We need a stepper motor for people who build and retrofit CNC routers and small mills. They drive a screw or a belt with it and have no position feedback, so if it slips the job is scrap. It has to hold at least 9 N m, still pull 1 N m at 1,000 rpm, and make 200 full steps a turn. Their drivers are two-phase, current-regulated, 48 V, up to 6 A rms a phase, wired with four leads.

It bolts to a standard NEMA 34 face: flange no more than 86 mm square, pilot 73 mm and 1.6 mm high, four 6.8 mm holes on a 69.6 mm square. Many customers put M6 cap screws in from the motor side, so leave room for 10 mm heads. The shaft is 14 mm, stands 37 mm out, and has two flats at right angles, 25 mm long and 13 mm across. Keep the body within 170 mm behind the face and the whole thing under 6 kg. A belt pulls 200 N sideways at 20 mm from the face. The shaft mustn't shift under 50 N along it either way, and fitters will shove pulleys on hard. It can stand at full current all day in 40 °C air, and the windings must stay under 130 °C. The shop is dry but dusty: keep out anything over 1 mm.

Plan on 30,000 a year. It's a mid-priced motor: cost matters, but not more than lost steps. We're a small electric motor works. We can pay for dies and moulds, but not for a second tool where one could do both jobs, and nobody is going to wind coils or fit shims by hand.

**Design reasoning**

The face and shaft are fixed by the brief. What I have to find is 9 N m inside an 86 mm square, steps of 1.8 degrees, and a winding that is still alive at 1,000 rpm on 48 V.

**Where the step and the torque come from**

A plain magnet rotor with 200 steps would need 100 poles round its rim, 1.5 mm each on a 48 mm rotor, and most of the flux would leak to the neighbouring pole. A toothed iron rotor without magnets leaves the coils to make all the flux. I choose a hybrid: axially magnetised rings, each between two toothed steel cores, one core becoming north and the other south.

Fifty teeth give a pitch of 7.2 degrees, and the two cores of a pair stand half a pitch apart. Eight stator poles at 45 degrees are 6.25 pitches apart, so each pole is a quarter pitch off its neighbour, and switching phases moves the rotor 1.8 degrees. Each pole carries six teeth. A seventh would close the 2.6 mm mouth that the winding needle works through.

One magnet with two long cores would be the simplest rotor. But the flux is set by the ring's area: 45 mm outside and 22.2 mm inside is 1,203 mm², about 1.2 mWb at 1 T. Longer cores only spread it thinner. Three sets in the same length carry three times the flux. So the rotor has six cores of 15.5 mm and three 3 mm NdFeB rings. Two 3 mm aluminium separators keep the south core of one set off the north core of the next. It all comes to 108 mm.

The shaft is 303 stainless, because a magnetic one would short every ring through its bore. The magnets go in unmagnetised and are charged in the closed motor, all the same way.

**Turns against speed**

I wind 28 turns of two 0.8 mm wires on each pole, four coils in series to a phase, at 5 A: 140 ampere-turns. At 1,000 rpm the current alternates at 50 × 1,000 / 60 = 833 Hz, and an estimated 15 mH a phase is then 79 ohm, so 48 V pushes under 1 A. I estimate 1.2 N m there. Forty turns at 3.5 A would hold as well and need thinner leads, but inductance doubles and the high-speed torque drops by about 30%, under the target.

Two wires give 1.0 mm² of copper, so 5 A/mm². A phase is 112 turns of about 0.27 m, which makes 0.52 ohm, and both phases lose 2 × 25 × 0.52 = 26 W cold. Copper fills 56 of the slot's 142 mm², 0.40, which a needle winder can reach.

**Holding a 0.1 mm gap without shims**

Torque wants a small air gap and the bearings want a large one. With every error to one side I count spigot 0.011, register 0.005, seat position 0.013, seat play 0.014, bearing 0.015, rotor 0.005, side load 0.003 and varnish 0.010: 0.076 mm. At 90 K up, the aluminium seats open 0.018 mm more to one side and the spigots close their 0.011: 0.083 mm. A gap of 0.05 mm could rub, so I take 0.1 mm.

A sleeve round the stack would be the tidy housing. With a 3 mm wall inside 86 mm it leaves 2.9 mm of yoke behind the slots. I leave it out and let the welded stack be the frame, 85 mm square, with 5.4 mm of yoke at the thinnest. Its corners are cut back for the mounting bolts. Each end has an 81 mm register, ground from the finished bore, and the caps locate in these on 3.7 mm spigots. The 5 mm radius in each cut-back corner matters: a sharp corner would leave 0.16 mm of steel outside the register, and the radius leaves 2.2 mm.

Four M4 × 140 screws run from pockets in the flange to threads in the rear cap. At 1.2 N m each pulls about 1,500 N. Friction at the clamped faces then holds 6,000 × 0.15 × 0.043 = 39 N m, well over the motor's own torque.

**Bearings, and the fitter with a mallet**

A 6203 sits in front and a 6202 behind, pressed on the shaft and sliding in the caps. The side load puts 200 × (1 + 30.5 / 129.5) = 247 N on the front one, against a rating of about 9.5 kN. A wave washer behind the rear bearing pushes the rotor against the front cap's lip with 100 N, at least 70 N over the tolerances, so 50 N on the shaft doesn't shift it. The washer also takes up heat growth, where two fixed bearings would load each other. A harder push moves the shaft 0.4 mm and lands its end on the rear cap's floor.

**One tool for two jobs**

The rotor cores are stamped from 0.5 mm electrical steel with one lamination. Its key stands a quarter pitch off the teeth, so turning a core over gives the half-pitch offset. One injection-moulded nylon insulator serves both ends of the stack; only the rear one gets pins.

The caps are die-cast A380, with draft, and about 0.5 mm of stock where they are turned. Bearing seat and spigot are cut in one chucking, because their error goes straight into the gap. The shaft is turned, milled and ground. Slot liners are die-cut polyester film. A ring board on the rear insulator links the coils, so nobody joins one coil to the next by hand, and it has 2 oz copper for the 7 A microstepping peak. The leads leave through a rubber grommet trapped between rear cap and stack. Magnets, bearings, washer, screws, terminal pins and the warning label are bought.

**Putting it together**

The front insulator, the liners and the pinned rear insulator go into the stack, then the coils are wound, soldered to their pins and varnished. The board follows with its leads already soldered and tied, then the grommet. The rear cap goes on with the washer in it.

Separately, the cores, magnets and separators are bonded on the shaft against its collar with all keys on one flank, ground between centres and varnished, and the bearings are pressed on. The rotor goes in from the front, then the front cap and the four screws. Magnetising follows, and the warning label is stuck on last.

**Check against the brief**

- Face: met. Flange 85 mm; pilot, holes and shaft as asked. A 10 mm bolt head needs 5 mm from the hole's centre to the wall and has 6.
- Body 151 mm against 170, mass 5.35 kg against 6: met. The grommet stands 2.5 mm above one side.
- 200 steps: met by the tooth count.
- Holding 9 N m: estimated 10.5, but magnets at 110 °C are about a tenth weaker, which leaves 9.4: not shown until worked out and tested hot. 1 N m at 1,000 rpm: estimated 1.2, or 1.1 hot, to be tested.
- Driver: met, 5 A rms and four leads.
- Side load: met. Bending where the shaft steps up to the bearing is 200 × 24.2 / 269 = 18 MPa. Doubled for the notch, and with 20 MPa of torsion, it stays far under 303's fatigue limit of about 240.
- 50 N along the shaft: met, against 70 N of preload at least.
- Hard push: the stop is there; the blow it survives is to be tested.
- Windings under 130 °C: to be tested. Hot loss is about 36 W; over 0.051 m² of side at 10 W/m²K that is a rise of about 70 K at the surface, and the copper runs hotter. It has 20 K left for that, and the rise has to be worked out.
- Hot case: open, warned of, not cured. In 40 °C air that surface reaches about 110 °C and burns a hand at a touch. So a 25 mm hot-surface label, made for 150 °C, sits on the stack on the side where the leads come out, and the instructions in the box, not written yet, must ask for a mesh guard round the motor wherever a hand can reach. The buyer has still to be asked if that will do.
- Dust: the bearing shields leave 0.25 mm; the closed motor is to be tested.
- Tooling and hand work: met. Cost and the pace for 30,000 a year: not worked out; quotes and cycle times are needed.

The weak spots are mine. Magnetic pull adds about a quarter to the 0.083 mm, so the worst motor has no gap left when hot: the seats need steel rings, or the gap must grow and the torque be reworked. Bare metal at the outer pins comes within 1.1 mm of the rear cap, to be checked against the test voltage or lined with film. And drawing the rotor out for new bearings weakens the magnets, which must then be recharged in the closed motor.

design.py (build123d, millimetres) builds the pieces and their assembly, and ends with product, the parts list, where each made piece names the folder of its shop programs. Its other words: bodies: what moves as one, the first standing still; joins: how the copies of a body hold; joints: a tree, each at 0 in the pose drawn; after: joints that move first; flexible: thin and springy; order: each copy with the way it comes from, and how far; show: about six seconds of the product at work; stands: false if it is held, hung or bolted down; mounted: what a wall, door or bench holds; along: threaded on before the wire is fixed; part_of: the larger machine; in_place: wound, tied or threaded where it sits; yearly: how many are made in a year; spec: the ratings, loads, sizes and flows of such a product; harnesses: wires and cables with their ends, holds and runs, cut to length; tolerances: datums, sizes and fits that matter, by piece.

FILE: design.py
"""NEMA 34 two-phase hybrid stepper motor: 1.8 degrees a step, 5 A, 0.52 ohm, 15 mH, 10.5 N m."""
from math import cos, radians, sin, tan

from build123d import *


# Body. Depths run rearward from the mounting face.
FRAME, LOBE_W, LOBE_R, RECESS_R = 85, 57.5, 4, 5
FRONT_L, STACK_L, REAR_L = 19, 116, 16
STACK_END = FRONT_L + STACK_L
BODY_L = STACK_END + REAR_L
AXIS_Z = FRAME / 2
SEAM_X, SEAM_W, SEAM_DEPTH = 15.5, 3, 0.3  # two welds a side, fused without filler

# NEMA 34 mounting face
MOUNT_PITCH, MOUNT_D, MOUNT_MOUTH, PILOT_D, PILOT_H = 69.6, 6.8, 7.5, 73, 1.6
EAR_T, EAR_R, CORNER_D, OPENING_D = 9, 5.5, 114.4, 35
SHAFT_D, SHAFT_OUT, FLAT_L, FLAT_DEPTH, FLAT_ANGLE = 14, 37, 25, 1, 66
CENTRE_D, EDGE = 2.8, 0.4
PILOT_PROFILE = [(PILOT_D / 2 - EDGE, -PILOT_H), (PILOT_D / 2, EDGE - PILOT_H), (PILOT_D / 2, 0), (CORNER_D / 2, 0), (CORNER_D / 2 + 3, 3)]

# Tie screws, ISO M4
TIE_X, TIE_Y, TIE_HOLE, POCKET_W, POCKET_DEPTH = 24.3, 38.3, 4.5, 8, 3.3
HEAD_D, HEAD_H, HEAD_R, CROWN_H, SLOT_DEPTH = 6.3, 2.6, 0.6, 0.9, 1.2
CROSS_L, CROSS_W, CROSS_ROOT, WING_ANGLE, POINT_ANGLE = 4.4, 1, 2.3, 26.5, 28  # ISO 4757 H2
TIE_D, TIE_PITCH, TIE_L, SHANK_D, THREAD_L, TAP_L, TAP_MOUTH = 4, 0.7, 140, 3.55, 14, 11, 4.8

# Die-cast caps
DRAFT, CORE_DRAFT, STOCK = 1.5, 2, 0.5
FLOOR, HUB_WALL, HOLLOW_D, RIB_T, CORE_HOLE = 3, 3.5, 77.8, 2.4, 5
REGISTER_D, REGISTER_L, REGISTER_EDGE = 81, 4, 0.3
SPIGOT_D, SPIGOT_L = REGISTER_D, 3.7  # line to line
RELIEF_L, RELIEF_DEPTH = 1.2, 0.25

# Bearings, ISO 15: bore, outside, width, outside of the inner ring
FRONT_BEARING, FRONT_SEAT = (17, 40, 12, 24.4), 4.5  # 6203
REAR_BEARING, REAR_SEAT = (15, 35, 11, 21.4), 3.5  # 6202
BALL_D = 6
JOURNAL_FIT = 0.01  # interference
WAVE_D, WAVE_BORE, WAVE_T, WAVE_H, WAVE_SQUEEZE, WAVE_GAP = 34.4, 28, 0.5, 2, 0.2, 1.5
END_STOP, DIMPLE_D = 0.4, 10  # a push on the shaft lands its end on the rear cap's floor before the washer sets
REAR_BEARING_AT = BODY_L - REAR_SEAT - WAVE_H - REAR_BEARING[2]
FRONT_HUB, REAR_HUB = FRONT_SEAT + FRONT_BEARING[2] + 1, REAR_L

# Magnetic circuit: three sets of a magnet between two cores, which stand half a tooth apart
ROTOR_D, AIR_GAP, TEETH, TOOTH_W, TOOTH_DEPTH = 48, 0.1, 50, 1.2, 1
SETS, CORE_L, CORE_BORE, MAGNET_T, SEPARATOR_T, RING_D, RING_BORE = 3, 15.5, 22, 3, 3, 45, 22.2
KEY_W, KEY_H, KEY_PLAY, KEYWAY_DEPTH, BOND_PLAY, MARK_D, MARK_AT = 4, 1.2, 0.1, 1.5, 0.05, 2, 15
POLES, POLE_TEETH, POLE_W, SHOE, YOKE, MOUTH, SLOT_R, YOKE_R = 8, 6, 7.5, 27, 35, 2.6, 1.1, 10
BORE_D = ROTOR_D + 2 * AIR_GAP
TOOTH_PITCH, HALF_POLE = 360 / TEETH, 180 / POLES
POLE_AT, POLE_L = FRONT_L + REGISTER_L, STACK_L - 2 * REGISTER_L
POLE_ANGLES = [90 + HALF_POLE * (2 * i + 1) for i in range(POLES)]
SET_PITCH = 2 * CORE_L + MAGNET_T + SEPARATOR_T

# Shaft: two journals, the seat of the cores and the collar that they are stacked against
SEAT_R, FRONT_R, REAR_R = (CORE_BORE - BOND_PLAY) / 2, (FRONT_BEARING[0] + JOURNAL_FIT) / 2, (REAR_BEARING[0] + JOURNAL_FIT) / 2
STEP_AT, STEP_R, COLLAR_R = FRONT_SEAT - 0.3, 0.8, 12
COLLAR_AT, SEAT_TO, SHAFT_END = FRONT_SEAT + FRONT_BEARING[2], REAR_BEARING_AT, BODY_L - REAR_SEAT - END_STOP

# Winding: eight coils of two wires in hand, four in series to a phase
AMPS, PHASE_OHMS, TURNS, STRANDS, WIRE_D, COIL_BUILD, COIL_R, NEEDLE_GAP = 5, 0.52, 28, 2, 0.8, 6, 12, 2
LINER_T, LINER_PLAY, PLATE_T, PLATE_D, PLATE_PLAY, SADDLE_R = 0.25, 0.2, 2, 77, 0.1, 1.5
LINER_L = POLE_L + 2 * (PLATE_T - LINER_PLAY)
COIL_FROM, COIL_TO, EYE_W = SHOE + LINER_T, YOKE - LINER_T, POLE_W + 2 * LINER_T

# End insulators, terminal pins and link board. Heights run from the end of the poles.
LIP_T, LIP_W, LIP_H = 1.5, 13, PLATE_T + SADDLE_R + COIL_BUILD + 0.1
POST_T, POST_W, WIRE_SLOT, PILLAR_D, PILLAR_H = 2.7, 3.2, 1.1, 2.4, LIP_H + 2.5
PEG_AT, PEG_D, PEG_L, PEG_HOLE = 36.7, 2.4, 3, 2.6
PIN_D, PIN_L, PIN_DEPTH, PIN_FIT, PIN_HOLE, WRAPS = 1, 9, 4, 0.08, 1.3, (1, 1.5)
BOARD_T, BOARD_D, BOARD_BORE, BOARD_TOP = 1.2, 75.6, 45, 36.6
LEAD_PAD_HOLE, LEAD_PITCH, LEAD_ROW, STRAP_HOLE, STRAP_PITCH, STRAP_ROW = 1.5, 3.2, 24.5, 3, 7, 32.8
PIN_AT = (COIL_FROM - POST_T / 2, COIL_TO + POST_T / 2)
PIN_PLACES = [Rot(Z=a) * Pos(r) for a in POLE_ANGLES for r in PIN_AT]
LEAD_PADS = [((i - 1.5) * LEAD_PITCH, LEAD_ROW) for i in range(4)]
POLE_END = POLE_AT + POLE_L
BOARD_AT = POLE_END + PILLAR_H

# Lead exit
GROMMET_W, GROMMET_L, GROMMET_H, LEAD_AT, LEAD_MOUTH = 13, 9.5, 2.5, 4.5, 6.3
NOTCH_W, NOTCH_L, NOTCH_DRAFT, NECK_L, NECK_SQUEEZE, FLANGE_T, LEAD_HOLE = 10, 8.5, 3, 4.3, 0.3, 1, 5
LEAD_Y = STACK_END + LEAD_AT
LEADS = (("A+", "red"), ("A-", "green"), ("B-", "blue"), ("B+", "yellow"))

# Hot-surface label, between two of the stack's welds
LABEL_W, LABEL_R, LABEL_T = 28, 2, 0.2  # 25 wide over its rounded corners


def lean(depth, angle=CORE_DRAFT):
    return depth * tan(radians(angle))


def tie_places(hand):
    """The four tie screws as seen from the front (hand 1) or from the rear (hand -1)."""
    return [Rot(Z=90 * i) * Pos(hand * TIE_X, TIE_Y) for i in range(4)]


def relief(r, z, way):
    """Undercut of a round of radius r that runs along way into a shoulder at z."""
    return [(r, z - way * RELIEF_L), (r - RELIEF_DEPTH, z - way * (RELIEF_L - 2 * RELIEF_DEPTH)), (r - RELIEF_DEPTH, z)]


def outline():
    """Section of the stack and the caps: a square with its corners recessed for the mounting bolts."""
    with BuildSketch() as s:
        RectangleRounded(FRAME, LOBE_W, LOBE_R)
        RectangleRounded(LOBE_W, FRAME, LOBE_R)
        fillet(s.vertices().sort_by_distance((0, 0))[:4], RECESS_R)
    return s.sketch


def slot(inset=0):
    """One winding slot, centred on +x, between two poles."""
    shoe, yoke, side = SHOE + inset, YOKE - inset, POLE_W / 2 + inset
    a, b = (Vector(u, -side).rotate(Axis.Z, HALF_POLE) for u in (shoe, yoke))
    k = cos(radians(HALF_POLE))
    with BuildSketch() as s:
        Polygon((shoe / k, 0), (a.X, -a.Y), (b.X, -b.Y), (yoke / k, 0), (b.X, b.Y), (a.X, a.Y), align=None)
        fillet([v for v in s.vertices() if abs(v.Y) > 1], SLOT_R - inset)
        fillet(s.vertices().sort_by(Axis.X)[-1], YOKE_R - inset)
    return s.sketch


def mouth(width):
    """The gap between two pole shoes that the winding needle runs in."""
    with BuildSketch() as s:
        with Locations((SHOE, 0)):
            Rectangle(YOKE - SHOE + 2, width)
    return s.sketch


def cap_core(length, bearing, seat, hub_top, rib_top, hand):
    """What the die's core leaves open in a cap: coil room, bearing pocket and the spare lobes."""
    top, r = length + SPIGOT_L, bearing[1] / 2
    with BuildPart() as p:
        with BuildSketch(Plane.XZ) as s:
            Polygon((0, seat + STOCK), (r - 0.3 - lean(hub_top - seat), seat + STOCK), (r - 0.3, hub_top),
                    (r + HUB_WALL, hub_top), (r + HUB_WALL + lean(hub_top - FLOOR), FLOOR),
                    (HOLLOW_D / 2 - lean(top - FLOOR), FLOOR), (HOLLOW_D / 2, top), (0, top), align=None)
            fillet(s.vertices().group_by(Axis.Y)[0], 1.5)
            fillet(s.vertices().sort_by_distance((r, seat))[0], 0.8)
        revolve(axis=Axis.Z)
        with BuildSketch(Plane.XY.offset(FLOOR)):
            with PolarLocations((r + 1 + FRAME / 2) / 2, 4, 45):
                Rectangle(FRAME / 2 - r - 1, RIB_T)
        extrude(amount=rib_top - FLOOR, taper=CORE_DRAFT, mode=Mode.SUBTRACT)
        fillet(p.edges(Select.NEW), 0.6)
        with BuildSketch(Plane.XY.offset(length + STOCK)):
            with Locations(*[Rot(Z=90 * i) * Pos(-hand * (TIE_X - 0.7), TIE_Y - 0.5) for i in range(4)]):
                Circle(CORE_HOLE / 2)
        extrude(amount=FLOOR - length - STOCK, taper=CORE_DRAFT)
    return p.part


def spigot_profile(length):
    """Turned end, spigot and face by which a cap seats in the stack."""
    r, top = SPIGOT_D / 2, length + SPIGOT_L
    return [(r - EDGE, top), (r, top - EDGE), (r, length)]


def seat_profile(bearing, seat, hub_top):
    """Bored H6 bearing seat."""
    r = bearing[1] / 2
    return [(r + EDGE, hub_top), (r, hub_top - EDGE), (r, seat)]


def front_casting():
    with BuildPart() as p:
        with BuildSketch(Plane.XY.offset(EAR_T)):
            RectangleRounded(FRAME, FRAME, EAR_R)
        extrude(amount=-EAR_T - STOCK, taper=DRAFT)
        with BuildSketch(Plane.XY.offset(EAR_T)):
            add(outline())
        extrude(amount=FRONT_L + STOCK - EAR_T, taper=DRAFT)
        with BuildSketch():
            Circle(PILOT_D / 2 + STOCK)
        extrude(amount=-PILOT_H, taper=DRAFT)
        with BuildSketch(Plane.XY.offset(FRONT_L)):
            Circle(SPIGOT_D / 2 + STOCK)
        extrude(amount=SPIGOT_L, taper=DRAFT)
        fillet(p.edges(Select.NEW), 0.6)
        add(cap_core(FRONT_L, FRONT_BEARING, FRONT_SEAT, FRONT_HUB, EAR_T + 1, -1), mode=Mode.SUBTRACT)
        with BuildSketch(Plane.XY.offset(FRONT_SEAT + STOCK)):
            Circle(OPENING_D / 2 - STOCK - 0.1)
        extrude(amount=-FRONT_SEAT - STOCK - PILOT_H, taper=-CORE_DRAFT, mode=Mode.SUBTRACT)
        with BuildSketch(Plane.XY.offset(EAR_T)):
            with GridLocations(MOUNT_PITCH, MOUNT_PITCH, 2, 2):
                Circle(MOUNT_D / 2 - STOCK - 0.1)
        extrude(amount=-EAR_T - STOCK, taper=-CORE_DRAFT, mode=Mode.SUBTRACT)
        with BuildSketch(Plane.XY.offset(POCKET_DEPTH)):
            with Locations(*tie_places(-1)):
                SlotCenterPoint((0, POCKET_W / 2), (0, 0), POCKET_W - 0.2)
        extrude(amount=-POCKET_DEPTH - STOCK, taper=-CORE_DRAFT, mode=Mode.SUBTRACT)
        fillet([e for e in p.edges(Select.LAST) if abs(e.tangent_at().Z) > 0.9 and max(map(abs, e.center())) > FRAME / 2 - 1], 0.8)
        with BuildSketch(Plane.XY.offset(FRONT_L + STOCK)):
            with Locations(*tie_places(-1)):
                Circle(TIE_HOLE / 2 - 0.1)
        extrude(amount=POCKET_DEPTH - FRONT_L - STOCK, taper=CORE_DRAFT, mode=Mode.SUBTRACT)
    return p.part


def make_front_cap():
    with BuildPart() as p:
        add(front_casting())
        with BuildSketch(Plane.XZ):
            Polygon((OPENING_D / 2, -PILOT_H), *PILOT_PROFILE, (PILOT_PROFILE[-1][0], FRONT_L), *spigot_profile(FRONT_L)[::-1],
                    (FRONT_BEARING[1] / 2 + EDGE, FRONT_L + SPIGOT_L), *seat_profile(FRONT_BEARING, FRONT_SEAT, FRONT_HUB),
                    (OPENING_D / 2, FRONT_SEAT), align=None)
        revolve(axis=Axis.Z, mode=Mode.INTERSECT)
        with Locations(*tie_places(-1)):
            Hole(TIE_HOLE / 2)
        with Locations(-Plane.XY), GridLocations(MOUNT_PITCH, MOUNT_PITCH, 2, 2):
            CounterSinkHole(MOUNT_D / 2, MOUNT_MOUTH / 2, counter_sink_angle=90)
    return p.part


def lead_notch():
    with BuildPart() as p:
        with BuildSketch(Plane.XZ.offset(-FRAME / 2 - 1)) as s:
            with Locations((0, REAR_L + SPIGOT_L)):
                Trapezoid(NOTCH_W + lean(2 * SPIGOT_L, NOTCH_DRAFT), NOTCH_L + SPIGOT_L, 90 - NOTCH_DRAFT, align=(Align.CENTER, Align.MIN), rotation=180)
            fillet(s.vertices().group_by(Axis.Y)[0], 1)
        extrude(amount=NECK_L + 3)
    return p.part


def rear_casting():
    with BuildPart() as p:
        with BuildSketch(Plane.XY.offset(REAR_L + STOCK)):
            add(outline())
        extrude(amount=-REAR_L - STOCK, taper=DRAFT)
        fillet(p.edges().group_by(Axis.Z)[0], 1)
        with BuildSketch(Plane.XY.offset(REAR_L)):
            Circle(SPIGOT_D / 2 + STOCK)
        extrude(amount=SPIGOT_L, taper=DRAFT)
        fillet(p.edges(Select.NEW), 0.6)
        add(cap_core(REAR_L, REAR_BEARING, REAR_SEAT, REAR_HUB, FLOOR + 2, 1), mode=Mode.SUBTRACT)
        with BuildSketch(Plane.XY.offset(REAR_SEAT + STOCK)):
            Circle(DIMPLE_D / 2)
        extrude(amount=FLOOR - REAR_SEAT - STOCK, taper=10, mode=Mode.SUBTRACT)
        add(lead_notch(), mode=Mode.SUBTRACT)
        with BuildSketch(Plane.XY.offset(REAR_L + STOCK)):
            with Locations(*tie_places(1)):
                Circle((TIE_D - TIE_PITCH) / 2 - 0.1)
        extrude(amount=-8, taper=CORE_DRAFT, mode=Mode.SUBTRACT)
    return p.part


def make_rear_cap():
    with BuildPart() as p:
        add(rear_casting())
        with BuildSketch(Plane.XZ):
            Polygon((0, 0), (FRAME, 0), (FRAME, REAR_L), *spigot_profile(REAR_L)[::-1],
                    (REAR_BEARING[1] / 2 + EDGE, REAR_L + SPIGOT_L), *seat_profile(REAR_BEARING, REAR_SEAT, REAR_HUB),
                    (0, REAR_SEAT), align=None)
        revolve(axis=Axis.Z, mode=Mode.INTERSECT)
        with Locations(*[place * Pos(Z=REAR_L) for place in tie_places(1)]):
            CounterBoreHole((TIE_D - TIE_PITCH) / 2, TIE_D / 2, TAP_L)
            CounterSinkHole(TIE_D / 2, TAP_MOUTH / 2, TAP_L, 90)
    return p.part


def make_stator(stock=0):
    """Welded stack of 0.5 sheets; plain rings at both ends form the registers for the caps."""
    with BuildPart() as p:
        with BuildSketch(Plane.XY.offset(-stock)):
            add(outline())
            with Locations(*tie_places(-1)):
                Circle(TIE_HOLE / 2, mode=Mode.SUBTRACT)
            with PolarLocations(FRAME / 2, 4), Locations((0, SEAM_X), (0, -SEAM_X)):
                Rectangle(2 * SEAM_DEPTH, SEAM_W, mode=Mode.SUBTRACT)
            with PolarLocations(PEG_AT, 4, HALF_POLE):
                Circle(PEG_HOLE / 2, mode=Mode.SUBTRACT)
            Circle(BORE_D / 2 - stock, mode=Mode.SUBTRACT)
            with PolarLocations(0, POLES):
                add([slot(), mouth(MOUTH)], mode=Mode.SUBTRACT)
                with Locations(*[Rot(Z=HALF_POLE + (i - POLE_TEETH / 2) * TOOTH_PITCH) * Pos(BORE_D / 2) for i in range(1, POLE_TEETH)]):
                    RectangleRounded(2 * TOOTH_DEPTH, BORE_D / 2 * radians(TOOTH_PITCH) - TOOTH_W, 0.5, mode=Mode.SUBTRACT)
        extrude(amount=STACK_L + 2 * stock)
        with Locations((0, 0, 0), (0, 0, STACK_L)):
            Cylinder(REGISTER_D / 2 - stock, 2 * REGISTER_L, mode=Mode.SUBTRACT)
        if not stock:
            rims = p.edges(Select.LAST).group_by(Axis.Z)
            chamfer(rims[0] + rims[-1], REGISTER_EDGE)
    return p.part


def make_rotor_core(stock=0):
    """The key stands a quarter of a pitch off the teeth, so a core that is turned over is offset by half; two holes mark the side."""
    with BuildPart() as p:
        with BuildSketch():
            Circle(ROTOR_D / 2 + stock)
            Circle(CORE_BORE / 2, mode=Mode.SUBTRACT)
            with Locations((CORE_BORE / 2, 0)):
                RectangleRounded(2 * KEY_H, KEY_W - KEY_PLAY, 0.3)
            with PolarLocations(MARK_AT, 2, 45):
                Circle(MARK_D / 2, mode=Mode.SUBTRACT)
            with PolarLocations(ROTOR_D / 2, TEETH, TOOTH_PITCH / 4):
                RectangleRounded(2 * TOOTH_DEPTH, ROTOR_D / 2 * radians(TOOTH_PITCH) - TOOTH_W, 0.5, mode=Mode.SUBTRACT)
        extrude(amount=CORE_L)
    return p.part


def ring(thickness):
    with BuildPart() as p:
        with BuildSketch():
            Circle(RING_D / 2)
            Circle(RING_BORE / 2, mode=Mode.SUBTRACT)
        extrude(amount=thickness)
    return p.part


def make_magnet():
    return ring(MAGNET_T)


def make_separator():
    return ring(SEPARATOR_T)


def shaft_profiles(stock=0):
    """Each end of the shaft, from its tip to the collar; stock lies on the journals, which are ground."""
    def shoulder(r, top, z, way, stock):
        start, *groove = relief(r, z, way)
        return [(r + stock, start[1] - way * 2 * stock), *groove, (top - RELIEF_DEPTH, z), (top, z + way * RELIEF_DEPTH)]
    front = [(SHAFT_D / 2 - EDGE, -SHAFT_OUT), (SHAFT_D / 2, EDGE - SHAFT_OUT), (SHAFT_D / 2, STEP_AT), (FRONT_R - EDGE, STEP_AT),
             (FRONT_R + stock, STEP_AT + EDGE + stock), *shoulder(FRONT_R, COLLAR_R, COLLAR_AT, 1, stock)]
    rear = [(REAR_R - EDGE, SHAFT_END), (REAR_R + stock, SHAFT_END - EDGE - stock), *shoulder(REAR_R, SEAT_R, SEAT_TO, -1, stock),
            *shoulder(SEAT_R, COLLAR_R, POLE_AT, -1, 0)]
    return front, rear


def make_shaft():
    front, rear = shaft_profiles()
    centre = CENTRE_D / 2 / tan(radians(30))
    with BuildPart() as p:
        with BuildSketch(Plane.XZ) as s:
            Polygon((0, centre - SHAFT_OUT), (CENTRE_D / 2, -SHAFT_OUT), *front, *rear[::-1],
                    (CENTRE_D / 2, SHAFT_END), (0, SHAFT_END - centre), align=None)
            fillet(s.vertices().sort_by_distance((SHAFT_D / 2, STEP_AT))[0], STEP_R)
        revolve(axis=Axis.Z)
        with BuildSketch(Plane.XY.offset(-SHAFT_OUT)):
            with PolarLocations(SHAFT_D / 2, 2, 0, 180):
                Rectangle(2 * FLAT_DEPTH, SHAFT_D)
        extrude(amount=FLAT_L, mode=Mode.SUBTRACT)
        with BuildSketch(Plane.YZ.offset(SEAT_R - KEYWAY_DEPTH)):
            SlotCenterPoint((0, (POLE_AT + SEAT_TO) / 2), (0, SEAT_TO), KEY_W)
        extrude(amount=COLLAR_R, mode=Mode.SUBTRACT)
    return p.part


def ball_row(bearing, play=0):
    bore, outside, width, _ = bearing
    with BuildPart() as p:
        with Locations((0, 0, width / 2)):
            Torus((bore + outside) / 4, BALL_D / 2 + play)
    return p.part


def make_inner_ring(bearing):
    bore, _, width, land = bearing
    with BuildPart() as p:
        Cylinder(land / 2, width, align=(Align.CENTER, Align.CENTER, Align.MIN))
        Hole(bore / 2)
        chamfer(p.edges().filter_by(GeomType.CIRCLE), 0.5)
        add(ball_row(bearing, 0.02), mode=Mode.SUBTRACT)
    return p.part


def make_outer_ring(bearing):
    """The outer ring with its row of balls and its two shields, which are rolled into grooves."""
    _, outside, width, land = bearing
    with BuildPart() as p:
        Cylinder(outside / 2, width, align=(Align.CENTER, Align.CENTER, Align.MIN))
        chamfer(p.edges().filter_by(GeomType.CIRCLE), 0.5)
        Hole(land / 2 + 0.25)
        with Locations((0, 0, 0), (0, 0, width)):
            Cylinder(outside / 2 - 2.6, 0.6, mode=Mode.SUBTRACT)
        with Locations((0, 0, 0.3), (0, 0, width - 0.3)):
            Torus(outside / 2 - 3.9, 0.35, mode=Mode.SUBTRACT)
            with PolarLocations(outside / 2 - 3.2, 16):
                Box(1.1, 0.4, 0.5, mode=Mode.SUBTRACT)
        add(ball_row(bearing))
    return p.part


def make_wave_washer():
    """A split ring of three waves, drawn a little higher than the room that they press in."""
    rise = (WAVE_H + WAVE_SQUEEZE - WAVE_T) / 2
    with BuildLine() as edges:
        for d in (WAVE_BORE, WAVE_D):
            Spline([(d / 2 * cos(a), d / 2 * sin(a), rise * (1 - cos(3 * a))) for a in map(radians, range(0, 360, 10))], periodic=True)
    with BuildPart() as p:
        extrude(Face.make_surface_from_curves(*edges.edges()), WAVE_T, dir=(0, 0, 1))
        with PolarLocations(WAVE_D / 2, 1, 30):
            Box(WAVE_D / 2, WAVE_GAP, 4 * WAVE_H, mode=Mode.SUBTRACT)
    return p.part


def make_slot_liner():
    """Creased film that lines the whole slot and runs on through the plate of each insulator."""
    with BuildPart() as p:
        with BuildSketch():
            add(slot())
            add([slot(LINER_T), mouth(MOUTH)], mode=Mode.SUBTRACT)
        extrude(amount=LINER_L)
    return p.part


def coil_former():
    """What stands on the plate at a pole on +x: a round saddle, slotted lips, two pin posts and two pillars for the board."""
    wing = (LIP_W - POST_W) / 2 - WIRE_SLOT
    with BuildPart() as p:
        with BuildSketch(Plane.YZ.offset(COIL_FROM - LIP_T / 2)):
            SlotOverall(EYE_W, 2 * SADDLE_R)
        extrude(amount=COIL_TO - COIL_FROM + LIP_T)
        split(bisect_by=Plane.XY)
        with BuildSketch():
            with Locations(((COIL_FROM + COIL_TO) / 2, 0)), GridLocations(COIL_TO - COIL_FROM + LIP_T, LIP_W - wing, 2, 2):
                Rectangle(LIP_T, wing)
            with Locations(*[(r, 0) for r in PIN_AT]):
                Rectangle(POST_T, POST_W)
        extrude(amount=LIP_H - PLATE_T, taper=1)
        with BuildSketch():
            with Locations((PIN_AT[1], LIP_W / 2), (PIN_AT[1], -LIP_W / 2)):
                Circle(PILLAR_D / 2)
        extrude(amount=PILLAR_H - PLATE_T, taper=1)
        with Locations(*[(r, 0, LIP_H - PLATE_T) for r in PIN_AT]):
            Hole((PIN_D - PIN_FIT) / 2, PIN_DEPTH)
    return p.part


def make_insulator():
    """A plate, pegged to the pole ends, that collars the liners; its saddles shut them in lengthwise."""
    with BuildPart() as p:
        with BuildSketch():
            Circle(PLATE_D / 2)
            Circle(COIL_FROM - POST_T - 0.1, mode=Mode.SUBTRACT)
            with PolarLocations(0, POLES):
                add([slot(-PLATE_PLAY), mouth(MOUTH + 2 * PLATE_PLAY)], mode=Mode.SUBTRACT)
        extrude(amount=PLATE_T)
        chamfer(p.faces().sort_by(Axis.Z)[0].inner_wires()[0].edges(), EDGE)  # lead-in for the liners
        with Locations((0, 0, PLATE_T)), PolarLocations(0, POLES, HALF_POLE):
            add(coil_former())
        with BuildSketch():
            with PolarLocations((SHOE + YOKE) / 2, POLES, HALF_POLE):
                RectangleRounded(YOKE - SHOE - 2, POLE_W - 3.5, 1)
        extrude(amount=SADDLE_R, taper=5, mode=Mode.SUBTRACT)
        with BuildSketch():
            with PolarLocations(PEG_AT, 4, HALF_POLE):
                Circle(PEG_D / 2)
        extrude(amount=-PEG_L, taper=3)
    return p.part


def make_coil():
    """The room that the turns fill round a pole on +x. Its two ends rise in slots of the lips and are wrapped on their pins."""
    eye_l, posts = POLE_L + 2 * (PLATE_T + SADDLE_R), POLE_L / 2 + LIP_H
    a, v = radians(HALF_POLE), (POST_W + WIRE_SLOT) / 2
    inner, outer = ((u, u * tan(a) - NEEDLE_GAP / 2 / cos(a)) for u in (COIL_FROM, COIL_TO))
    with BuildPart() as p:
        with BuildSketch() as s:
            RegularPolygon(COIL_TO, POLES, major_radius=False, rotation=HALF_POLE)
            fillet(s.vertices(), YOKE_R - LINER_T)
            Polygon((inner[0], -inner[1]), (outer[0], -outer[1]), outer, inner, align=None, mode=Mode.INTERSECT)
        extrude(amount=eye_l, both=True)
        with BuildSketch(Plane.YZ):
            RectangleRounded(2 * outer[1], eye_l + 2 * COIL_BUILD, COIL_R)
        extrude(amount=YOKE, mode=Mode.INTERSECT)
        with BuildSketch(Plane.YZ):
            RectangleRounded(EYE_W, eye_l, SADDLE_R)
        extrude(amount=YOKE, mode=Mode.SUBTRACT)
        fillet([e for f in p.faces() for w in f.inner_wires() for e in w.edges()], SLOT_R - LINER_T)
        for r, u, z, wraps in zip(PIN_AT, (COIL_FROM - WIRE_D / 4, COIL_TO + WIRE_D / 4), (COIL_BUILD - WIRE_D, 2 * WIRE_D), WRAPS):
            with BuildLine() as tail:
                FilletPolyline((u, v, eye_l / 2 + z), (u, v, posts + WIRE_D), (r, PIN_D, posts + WIRE_D), radius=WIRE_D)
            with BuildSketch(Plane(tail.line @ 0, z_dir=tail.line % 0)):
                Circle(WIRE_D / 2)
            sweep()
            with BuildSketch(Plane.XY.offset(posts)), Locations((r, 0)):
                Circle(PIN_D / 2 + WIRE_D)
                Circle(PIN_D / 2, mode=Mode.SUBTRACT)
            extrude(amount=wraps * STRANDS * WIRE_D)
    return p.part


def make_terminal_pin():
    with BuildPart() as p:
        Cylinder(PIN_D / 2, PIN_L, align=(Align.CENTER, Align.CENTER, Align.MIN))
        chamfer(p.edges().filter_by(GeomType.CIRCLE), PIN_D / 4)
    return p.part


def make_board():
    """Ring that links the coils in series; it stands on the pillars and pins, and a cable tie goes round the bridge between its two large holes."""
    with BuildPart() as p:
        with BuildSketch():
            Circle(BOARD_D / 2)
            with Locations((0, BOARD_TOP)):
                Rectangle(FRAME, FRAME, align=(Align.CENTER, Align.MIN), mode=Mode.SUBTRACT)
            Circle(BOARD_BORE / 2, mode=Mode.SUBTRACT)
            with Locations(*PIN_PLACES):
                Circle(PIN_HOLE / 2, mode=Mode.SUBTRACT)
            with Locations(*LEAD_PADS):
                Circle(LEAD_PAD_HOLE / 2, mode=Mode.SUBTRACT)
            with Locations((STRAP_PITCH / 2, STRAP_ROW), (-STRAP_PITCH / 2, STRAP_ROW)):
                Circle(STRAP_HOLE / 2, mode=Mode.SUBTRACT)
        extrude(amount=BOARD_T)
    return p.part


def make_grommet():
    """The cap presses its flat side on the stack and its bore on the leads; z = 0 is the top of the rear cap."""
    with BuildPart() as p:
        for z, height, w, l, r in ((0, GROMMET_H, GROMMET_W, GROMMET_L, 2), (0, -NECK_L, NOTCH_W, NOTCH_L + NECK_SQUEEZE, 1),
                                   (-NECK_L, -FLANGE_T, GROMMET_W - 1, GROMMET_L, 1)):
            with BuildSketch(Plane.XY.offset(z)) as s:
                Rectangle(w, l, align=(Align.CENTER, Align.MIN))
                fillet(s.vertices().group_by(Axis.Y)[-1], r)
            extrude(amount=height)
        fillet(p.edges().group_by(Axis.Z)[-1], 0.6)
        with Locations((0, LEAD_AT, GROMMET_H)):
            CounterSinkHole(LEAD_HOLE / 2, LEAD_MOUTH / 2, counter_sink_angle=60)
    return p.part


def cross_recess():
    """Four tapered wings and a blunt point; z = 0 is the crown of the head."""
    wings = (CROSS_L - CROSS_ROOT) / 2 / tan(radians(WING_ANGLE))
    with BuildPart() as p:
        with BuildSketch(Plane.XZ):
            Polygon((0, 0), (0, -wings - lean(CROSS_ROOT / 2, POINT_ANGLE)), (CROSS_ROOT / 2, -wings), (CROSS_L / 2, 0), align=None)
        revolve(axis=Axis.Z)
        with BuildSketch():
            Rectangle(HEAD_D, CROSS_W)
            Rectangle(CROSS_W, HEAD_D)
            RegularPolygon(CROSS_ROOT / 2 + 0.2, 4)
        extrude(amount=-HEAD_D, mode=Mode.INTERSECT)
    return p.part


def make_tie_screw():
    """Small pan head with cross recess and slot; the shank is at the thread's rolling diameter."""
    with BuildPart() as p:
        with BuildSketch(Plane.XZ) as s:
            with BuildLine():
                side = Polyline((0, HEAD_H), (0, -TIE_L), (TIE_D / 2 - EDGE, -TIE_L), (TIE_D / 2, EDGE - TIE_L), (TIE_D / 2, THREAD_L - TIE_L),
                                (SHANK_D / 2, THREAD_L - TIE_L), (SHANK_D / 2, 0), (HEAD_D / 2, 0), (HEAD_D / 2, HEAD_H - CROWN_H))
                TangentArc(side @ 0, side @ 1, tangent=(1, 0))
            make_face()
            fillet(s.vertices().sort_by_distance(side @ 1)[0], HEAD_R)
        revolve(axis=Axis.Z)
        with Locations((0, 0, HEAD_H)):
            add(cross_recess(), mode=Mode.SUBTRACT)
            Box(HEAD_D + 1, CROSS_W, 2 * SLOT_DEPTH, mode=Mode.SUBTRACT)
    return p.part


def make_warning_label():
    """A triangle that points rearward; its black print isn't drawn."""
    with BuildPart() as p:
        with BuildSketch() as s:
            Polygon((-LABEL_W / 2, 0), (LABEL_W / 2, 0), (0, LABEL_W * sin(radians(60))))
            fillet(s.vertices(), LABEL_R)
        extrude(amount=LABEL_T)
    return p.part


def rearward(depth, turn=0):
    """On the motor's axis, with the piece's z toward the rear and its y up."""
    return Plane((0, depth, AXIS_Z), (-1, 0, 0), (0, 1, 0)).location * Rot(Z=turn)


def forward(depth):
    return Plane((0, depth, AXIS_Z), (1, 0, 0), (0, -1, 0)).location


if __name__ == "__main__":
    core, magnet, separator = make_rotor_core(), make_magnet(), make_separator()
    liner, insulator, coil, screw = make_slot_liner(), make_insulator(), make_coil(), make_tie_screw()
    pin, sets = make_terminal_pin(), [POLE_AT + i * SET_PITCH for i in range(SETS)]
    north_south = (Pos(), Pos(Z=2 * CORE_L + MAGNET_T) * Rot(X=180))
    assembly = Compound(children=[
        rearward(0) * make_front_cap(),  # Front cap-1
        rearward(FRONT_L) * make_stator(),  # Stator-1
        forward(BODY_L) * make_rear_cap(),  # Rear cap-1
        *[forward(POCKET_DEPTH) * place * Rot(Z=a) * screw for place, a in zip(tie_places(1), (80, 65, 30, 5))],  # Tie screw
        *[rearward(POLE_AT - PLATE_T + LINER_PLAY, a - HALF_POLE) * liner for a in POLE_ANGLES],  # Slot liner
        forward(POLE_AT) * Rot(Z=2 * HALF_POLE) * insulator,  # Insulator-1
        rearward(POLE_END) * insulator,  # Insulator-2
        *[rearward(POLE_END + LIP_H - PIN_DEPTH) * place * pin for place in PIN_PLACES],  # Terminal pin
        *[rearward(POLE_AT + POLE_L / 2, a) * coil for a in POLE_ANGLES],  # Coil
        rearward(BOARD_AT) * make_board(),  # Board-1
        Pos(0, STACK_END, FRAME) * make_grommet(),  # Grommet-1
        rearward(0, FLAT_ANGLE - 90) * make_shaft(),  # Shaft-1
        *[rearward(y, FLAT_ANGLE - 90) * side * core for y in sets for side in north_south],  # Rotor core
        *[rearward(y + CORE_L) * magnet for y in sets],  # Magnet
        *[rearward(y - SEPARATOR_T) * separator for y in sets[1:]],  # Separator
        rearward(FRONT_SEAT) * make_inner_ring(FRONT_BEARING),  # Front inner ring-1
        rearward(FRONT_SEAT) * make_outer_ring(FRONT_BEARING),  # Front outer ring-1
        rearward(REAR_BEARING_AT) * make_inner_ring(REAR_BEARING),  # Rear inner ring-1
        rearward(REAR_BEARING_AT) * make_outer_ring(REAR_BEARING),  # Rear outer ring-1
        forward(BODY_L - REAR_SEAT) * make_wave_washer(),  # Wave washer-1
        Pos(0, FRONT_L + STACK_L / 2, FRAME) * make_warning_label(),  # Warning label-1
    ])


def copies(name, count):
    return [f"{name}-{i + 1}" for i in range(count)]


def cap_fits(length, bearing, seat):
    """Spigot, bearing seat and the seat's floor, all cut in one chucking."""
    return [{"at": [SPIGOT_D / 2, 0, length + SPIGOT_L / 2], "size": "js6"},
            {"at": [0, 0, seat + bearing[2] / 2], "d": bearing[1], "size": "H6", "position": 0.025},
            {"at": [bearing[1] / 2 - 1.5, 0, seat], "place": 0.03}]


FRONT, REAR, UP = [0, -1, 0], [0, 1, 0], [0, 0, 1]
CORES, MAGNETS, SEPARATORS = copies("Rotor core", 2 * SETS), copies("Magnet", SETS), copies("Separator", SETS - 1)
LINERS, COILS, PINS, SCREWS = copies("Slot liner", POLES), copies("Coil", POLES), copies("Terminal pin", 2 * POLES), copies("Tie screw", 4)
ROTOR_PACK = [name for i in range(SETS) for name in (CORES[2 * i], MAGNETS[i], CORES[2 * i + 1], *SEPARATORS[i:i + 1])]

product = {
    "name": "NEMA 34 hybrid stepper motor",
    "yearly": 30000,
    "pieces": {
        "Front cap": {"folder": "front_cap", "material": "aluminium A380", "finish": "aluminium"},
        "Rear cap": {"folder": "rear_cap", "material": "aluminium A380", "finish": "aluminium",
                     "threads": [{"male": False, "d": TIE_D, "pitch": TIE_PITCH, "from": list((p * Pos(Z=REAR_L)).position),
                                  "to": list((p * Pos(Z=REAR_L - TAP_L)).position)} for p in tie_places(1)]},
        "Stator": {"folder": "stator", "material": "electrical steel M400-50A", "finish": "#35312f paint"},
        "Tie screw": {"bought": "motor through-bolt M4 x 140, small pan head with H2 cross recess and slot, 4.8, zinc plated",
                      "material": "cold-heading steel C10C", "finish": "zinc steel", "grams": 12,
                      "threads": [{"male": True, "d": TIE_D, "pitch": TIE_PITCH, "from": [0, 0, -TIE_L], "to": [0, 0, THREAD_L - TIE_L]}]},
        "Slot liner": {"folder": "slot_liner", "material": "polyester film", "finish": "white plastic"},
        "Insulator": {"folder": "insulator", "material": "PA6-GF30", "finish": "#ece8da plastic"},
        "Coil": {"folder": "coil", "material": "copper winding", "finish": "copper"},
        "Terminal pin": {"bought": "coil former terminal pin 1 x 9, knurled, tinned", "material": "phosphor bronze", "finish": "tin", "grams": 0.07},
        "Board": {"folder": "board", "material": "FR4", "finish": "green plastic"},
        "Grommet": {"folder": "grommet", "material": "rubber EPDM", "finish": "black rubber"},
        "Shaft": {"folder": "shaft", "material": "stainless steel 303", "finish": "stainless steel"},
        "Rotor core": {"folder": "rotor_core", "material": "electrical steel M400-50A", "finish": "steel"},
        "Separator": {"folder": "separator", "material": "aluminium 5052-H32", "finish": "aluminium"},
        "Magnet": {"bought": "ring magnet NdFeB N42SH 45 x 22.2 x 3, axial", "material": "magnet NdFeB", "finish": "nickel", "grams": 27},
        # Two rings are one shielded, greased bearing; its balls and shields are drawn with the outer ring
        "Front inner ring": {"bought": "BEARING 6203", "material": "bearing steel 100Cr6", "finish": "steel"},
        "Front outer ring": {"bought": "BEARING 6203", "material": "bearing steel 100Cr6", "finish": "#a59f88 steel"},
        "Rear inner ring": {"bought": "BEARING 6202", "material": "bearing steel 100Cr6", "finish": "steel"},
        "Rear outer ring": {"bought": "BEARING 6202", "material": "bearing steel 100Cr6", "finish": "#a59f88 steel"},
        "Wave washer": {"bought": "bearing preload wave washer, gap type, 34.4 x 28 x 0.5, free height 3.4, 100 N at 2", "material": "spring steel",
                        "finish": "blackened steel", "flexible": True, "grams": 1},
        "Warning label": {"bought": "hot-surface warning label ISO 7010 W017, 25 mm triangle, self-adhesive polyester for 150 C",
                          "material": "polyester film", "finish": "#f2b800 plastic", "grams": 0.1},
    },
    "bodies": {"frame": ["Stator-1"], "rotor": ["Shaft-1", *ROTOR_PACK, "Front inner ring-1", "Rear inner ring-1"]},
    "joins": [
        *[[name, "Shaft-1", "press"] for name in ("Front inner ring-1", "Rear inner ring-1")],
        *[[name, "Shaft-1", "glue"] for name in CORES],  # keyed slip fit, epoxy
        *[[a, b, "glue"] for a, b in zip(ROTOR_PACK, ROTOR_PACK[1:])],  # epoxy
        *[[name, f"Insulator-{i}", "glue"] for name in COILS for i in (1, 2)],  # varnish
        *[[name, "Stator-1", "glue"] for name in (*LINERS, "Insulator-1", "Insulator-2")],  # varnish
        *[[name, "Insulator-2", "press"] for name in PINS],
        *[[name, other, "solder"] for i, name in enumerate(PINS) for other in (COILS[i // 2], "Board-1")],
        *[[name, "Rear cap-1", "glue"] for name in SCREWS],  # thread lock; tightened to 1.2 N m
        ["Warning label-1", "Stator-1", "glue"],  # its own adhesive
    ],
    "joints": [{"name": "spin", "type": "hinge", "on": "frame", "moves": "rotor", "at": [0, 0, AXIS_Z], "axis": REAR}],
    "harnesses": [{
        # Soldered and tied before the board is fitted. The leads slope to its front; only their tinned ends are bent into the holes.
        "name": "Leads", "after": "Board-1",
        "ends": {"pads": {"board": "Board-1", "ref": "J1", "out": [0, -0.6, 1]},
                 "driver": {"by": "open", "at": [-16, LEAD_Y, FRAME + 55], "out": [0.7, 0, -1]}},  # the leads run on to 300 and end stripped
        "holds": {"tie": {"tie": "Board-1", "at": [0, BOARD_AT - 2.8, AXIS_Z + STRAP_ROW], "along": UP},
                  "grommet": {"by": "Grommet-1", "at": [0, LEAD_Y, FRAME - 1], "along": UP, "after": "Grommet-1"}},
        "runs": [["pads", 7.9, "tie", 8.7, "grommet", 60, [1, LEAD_Y, FRAME + 14], "driver"]],
        "wires": [[net, f"pads.{i}", f"driver.{i}", f"AWG18 silicone {colour}", AMPS] for i, (net, colour) in enumerate(LEADS, 1)]}],
    "order": [
        {"put": ["Stator-1"]},
        {"put": ["Insulator-1"], "from": FRONT, "travel": 15},
        {"put": LINERS, "from": REAR, "travel": STACK_L},
        {"group": "terminals", "steps": [{"put": ["Insulator-2"]}, {"put": PINS, "from": REAR, "travel": 10}]},
        {"put": ["@terminals"], "from": REAR, "travel": 15},
        {"put": COILS, "in_place": "wound"},
        {"group": "board", "steps": [{"put": ["Board-1"]}]},
        {"put": ["@board"], "from": REAR, "travel": 10},
        {"put": ["Grommet-1"], "from": REAR, "travel": 15},  # threaded over the leads once they are soldered
        {"group": "rear", "steps": [{"put": ["Rear cap-1"]}, {"put": ["Wave washer-1"], "from": FRONT, "travel": 20}]},
        {"put": ["@rear"], "from": REAR, "travel": 25},
        {"group": "rotor", "steps": [
            {"put": ["Shaft-1"]},
            # Slid on against the collar, every other core turned over, and cured under a light clamp with all keys on one flank
            *[{"put": [name], "from": REAR, "travel": SHAFT_END} for name in ROTOR_PACK],
            # The cores' last two steps fall here: one grind between the shaft's centres, then varnish
            {"put": ["Front inner ring-1", "Front outer ring-1"], "from": FRONT, "travel": 60},
            {"put": ["Rear inner ring-1", "Rear outer ring-1"], "from": REAR, "travel": 15}]},
        {"put": ["@rotor"], "from": FRONT, "travel": BODY_L},
        {"put": ["Front cap-1"], "from": FRONT, "travel": 65},
        {"put": SCREWS, "from": FRONT, "travel": BODY_L},  # the magnets are then magnetised in the closed motor
        {"put": ["Warning label-1"], "from": UP, "travel": 20},
    ],
    "show": [{"move": {"spin": 45}, "seconds": 0.6}, {"move": {"spin": 90}, "seconds": 0.6}, {"move": {"spin": 135}, "seconds": 0.6},
             {"move": {"spin": 900}, "seconds": 2.4, "steady": True}, {"move": {"spin": 0}, "seconds": 2}],
    "tolerances": {
        "Front cap": {"datums": [[TIE_X - 5, TIE_Y + 2, FRONT_L], [0, SPIGOT_D / 2, FRONT_L + SPIGOT_L / 2]],
                      "features": [{"at": [0, PILOT_D / 2, -PILOT_H / 3], "size": "h7", "position": 0.05},
                                   *cap_fits(FRONT_L, FRONT_BEARING, FRONT_SEAT)]},
        "Rear cap": {"datums": [[TIE_X - 5, TIE_Y + 2, REAR_L], [SPIGOT_D / 2, 0, REAR_L + SPIGOT_L / 2]],
                     "features": cap_fits(REAR_L, REAR_BEARING, REAR_SEAT)},
        # Registers and ends are ground on a mandrel in the finished bore
        "Stator": {"datums": [[TIE_X - 5, TIE_Y + 2, 0], [0, 0, STACK_L / 2]],
                   "features": [{"at": [0, 0, STACK_L / 2], "d": BORE_D, "size": "H7"},
                                *[{"at": [0, 0, z], "d": REGISTER_D, "size": "JS6", "position": 0.01} for z in (REGISTER_L / 2, STACK_L - REGISTER_L / 2)],
                                {"at": [TIE_X - 5, TIE_Y + 2, STACK_L], "place": 0.05}]},
        # The rim's position is to the journals of the built rotor
        "Rotor core": {"features": [{"at": [0, 0, CORE_L / 2], "d": ROTOR_D, "size": "h6", "position": 0.01},
                                    {"at": [0, MARK_AT, CORE_L], "place": 0.25}]},
        "Shaft": {"datums": [[FRONT_R + 1, 0, COLLAR_AT], [FRONT_R, 0, COLLAR_AT - 5]],
                  "features": [{"at": [SHAFT_D / 2, 0, -5], "size": "h7", "position": 0.04},
                               {"at": [-SEAT_R, 0, BODY_L / 2], "size": "h8"},
                               {"at": [FRONT_R, 0, COLLAR_AT - 5], "size": "h5"},  # the journals are k5 on the bearings' bores
                               {"at": [REAR_R, 0, SEAT_TO + 5], "size": "h5", "position": 0.01},
                               *[{"at": [-r, 0, z], "place": 0.05} for r, z in ((SEAT_R - 1, SEAT_TO), (REAR_R - 1, SHAFT_END))]]}},
    "part_of": "CNC machine axis",
    "stands": False, "mounted": ["Front cap-1"],
    # Volts are the supply of a current-regulating driver; watts are the loss at standstill.
    "spec": {"size": [FRAME, SHAFT_OUT + BODY_L, None], "grams": 5350, "volts": 48, "watts": 2 * AMPS ** 2 * PHASE_OHMS, "ip": 40, "rpm": 1000,
             "mates": [["Front cap-1", "NEMA 34 motor"]],
             "loads": [{"joint": "spin", "newton_metres": 10.5},
                       {"on": "Shaft-1", "newtons": 220, "way": [0, 0, -1], "at": [0, -20, AXIS_Z]},
                       {"on": "Shaft-1", "newtons": 60, "way": REAR, "at": [0, -SHAFT_OUT, AXIS_Z]}]},
}
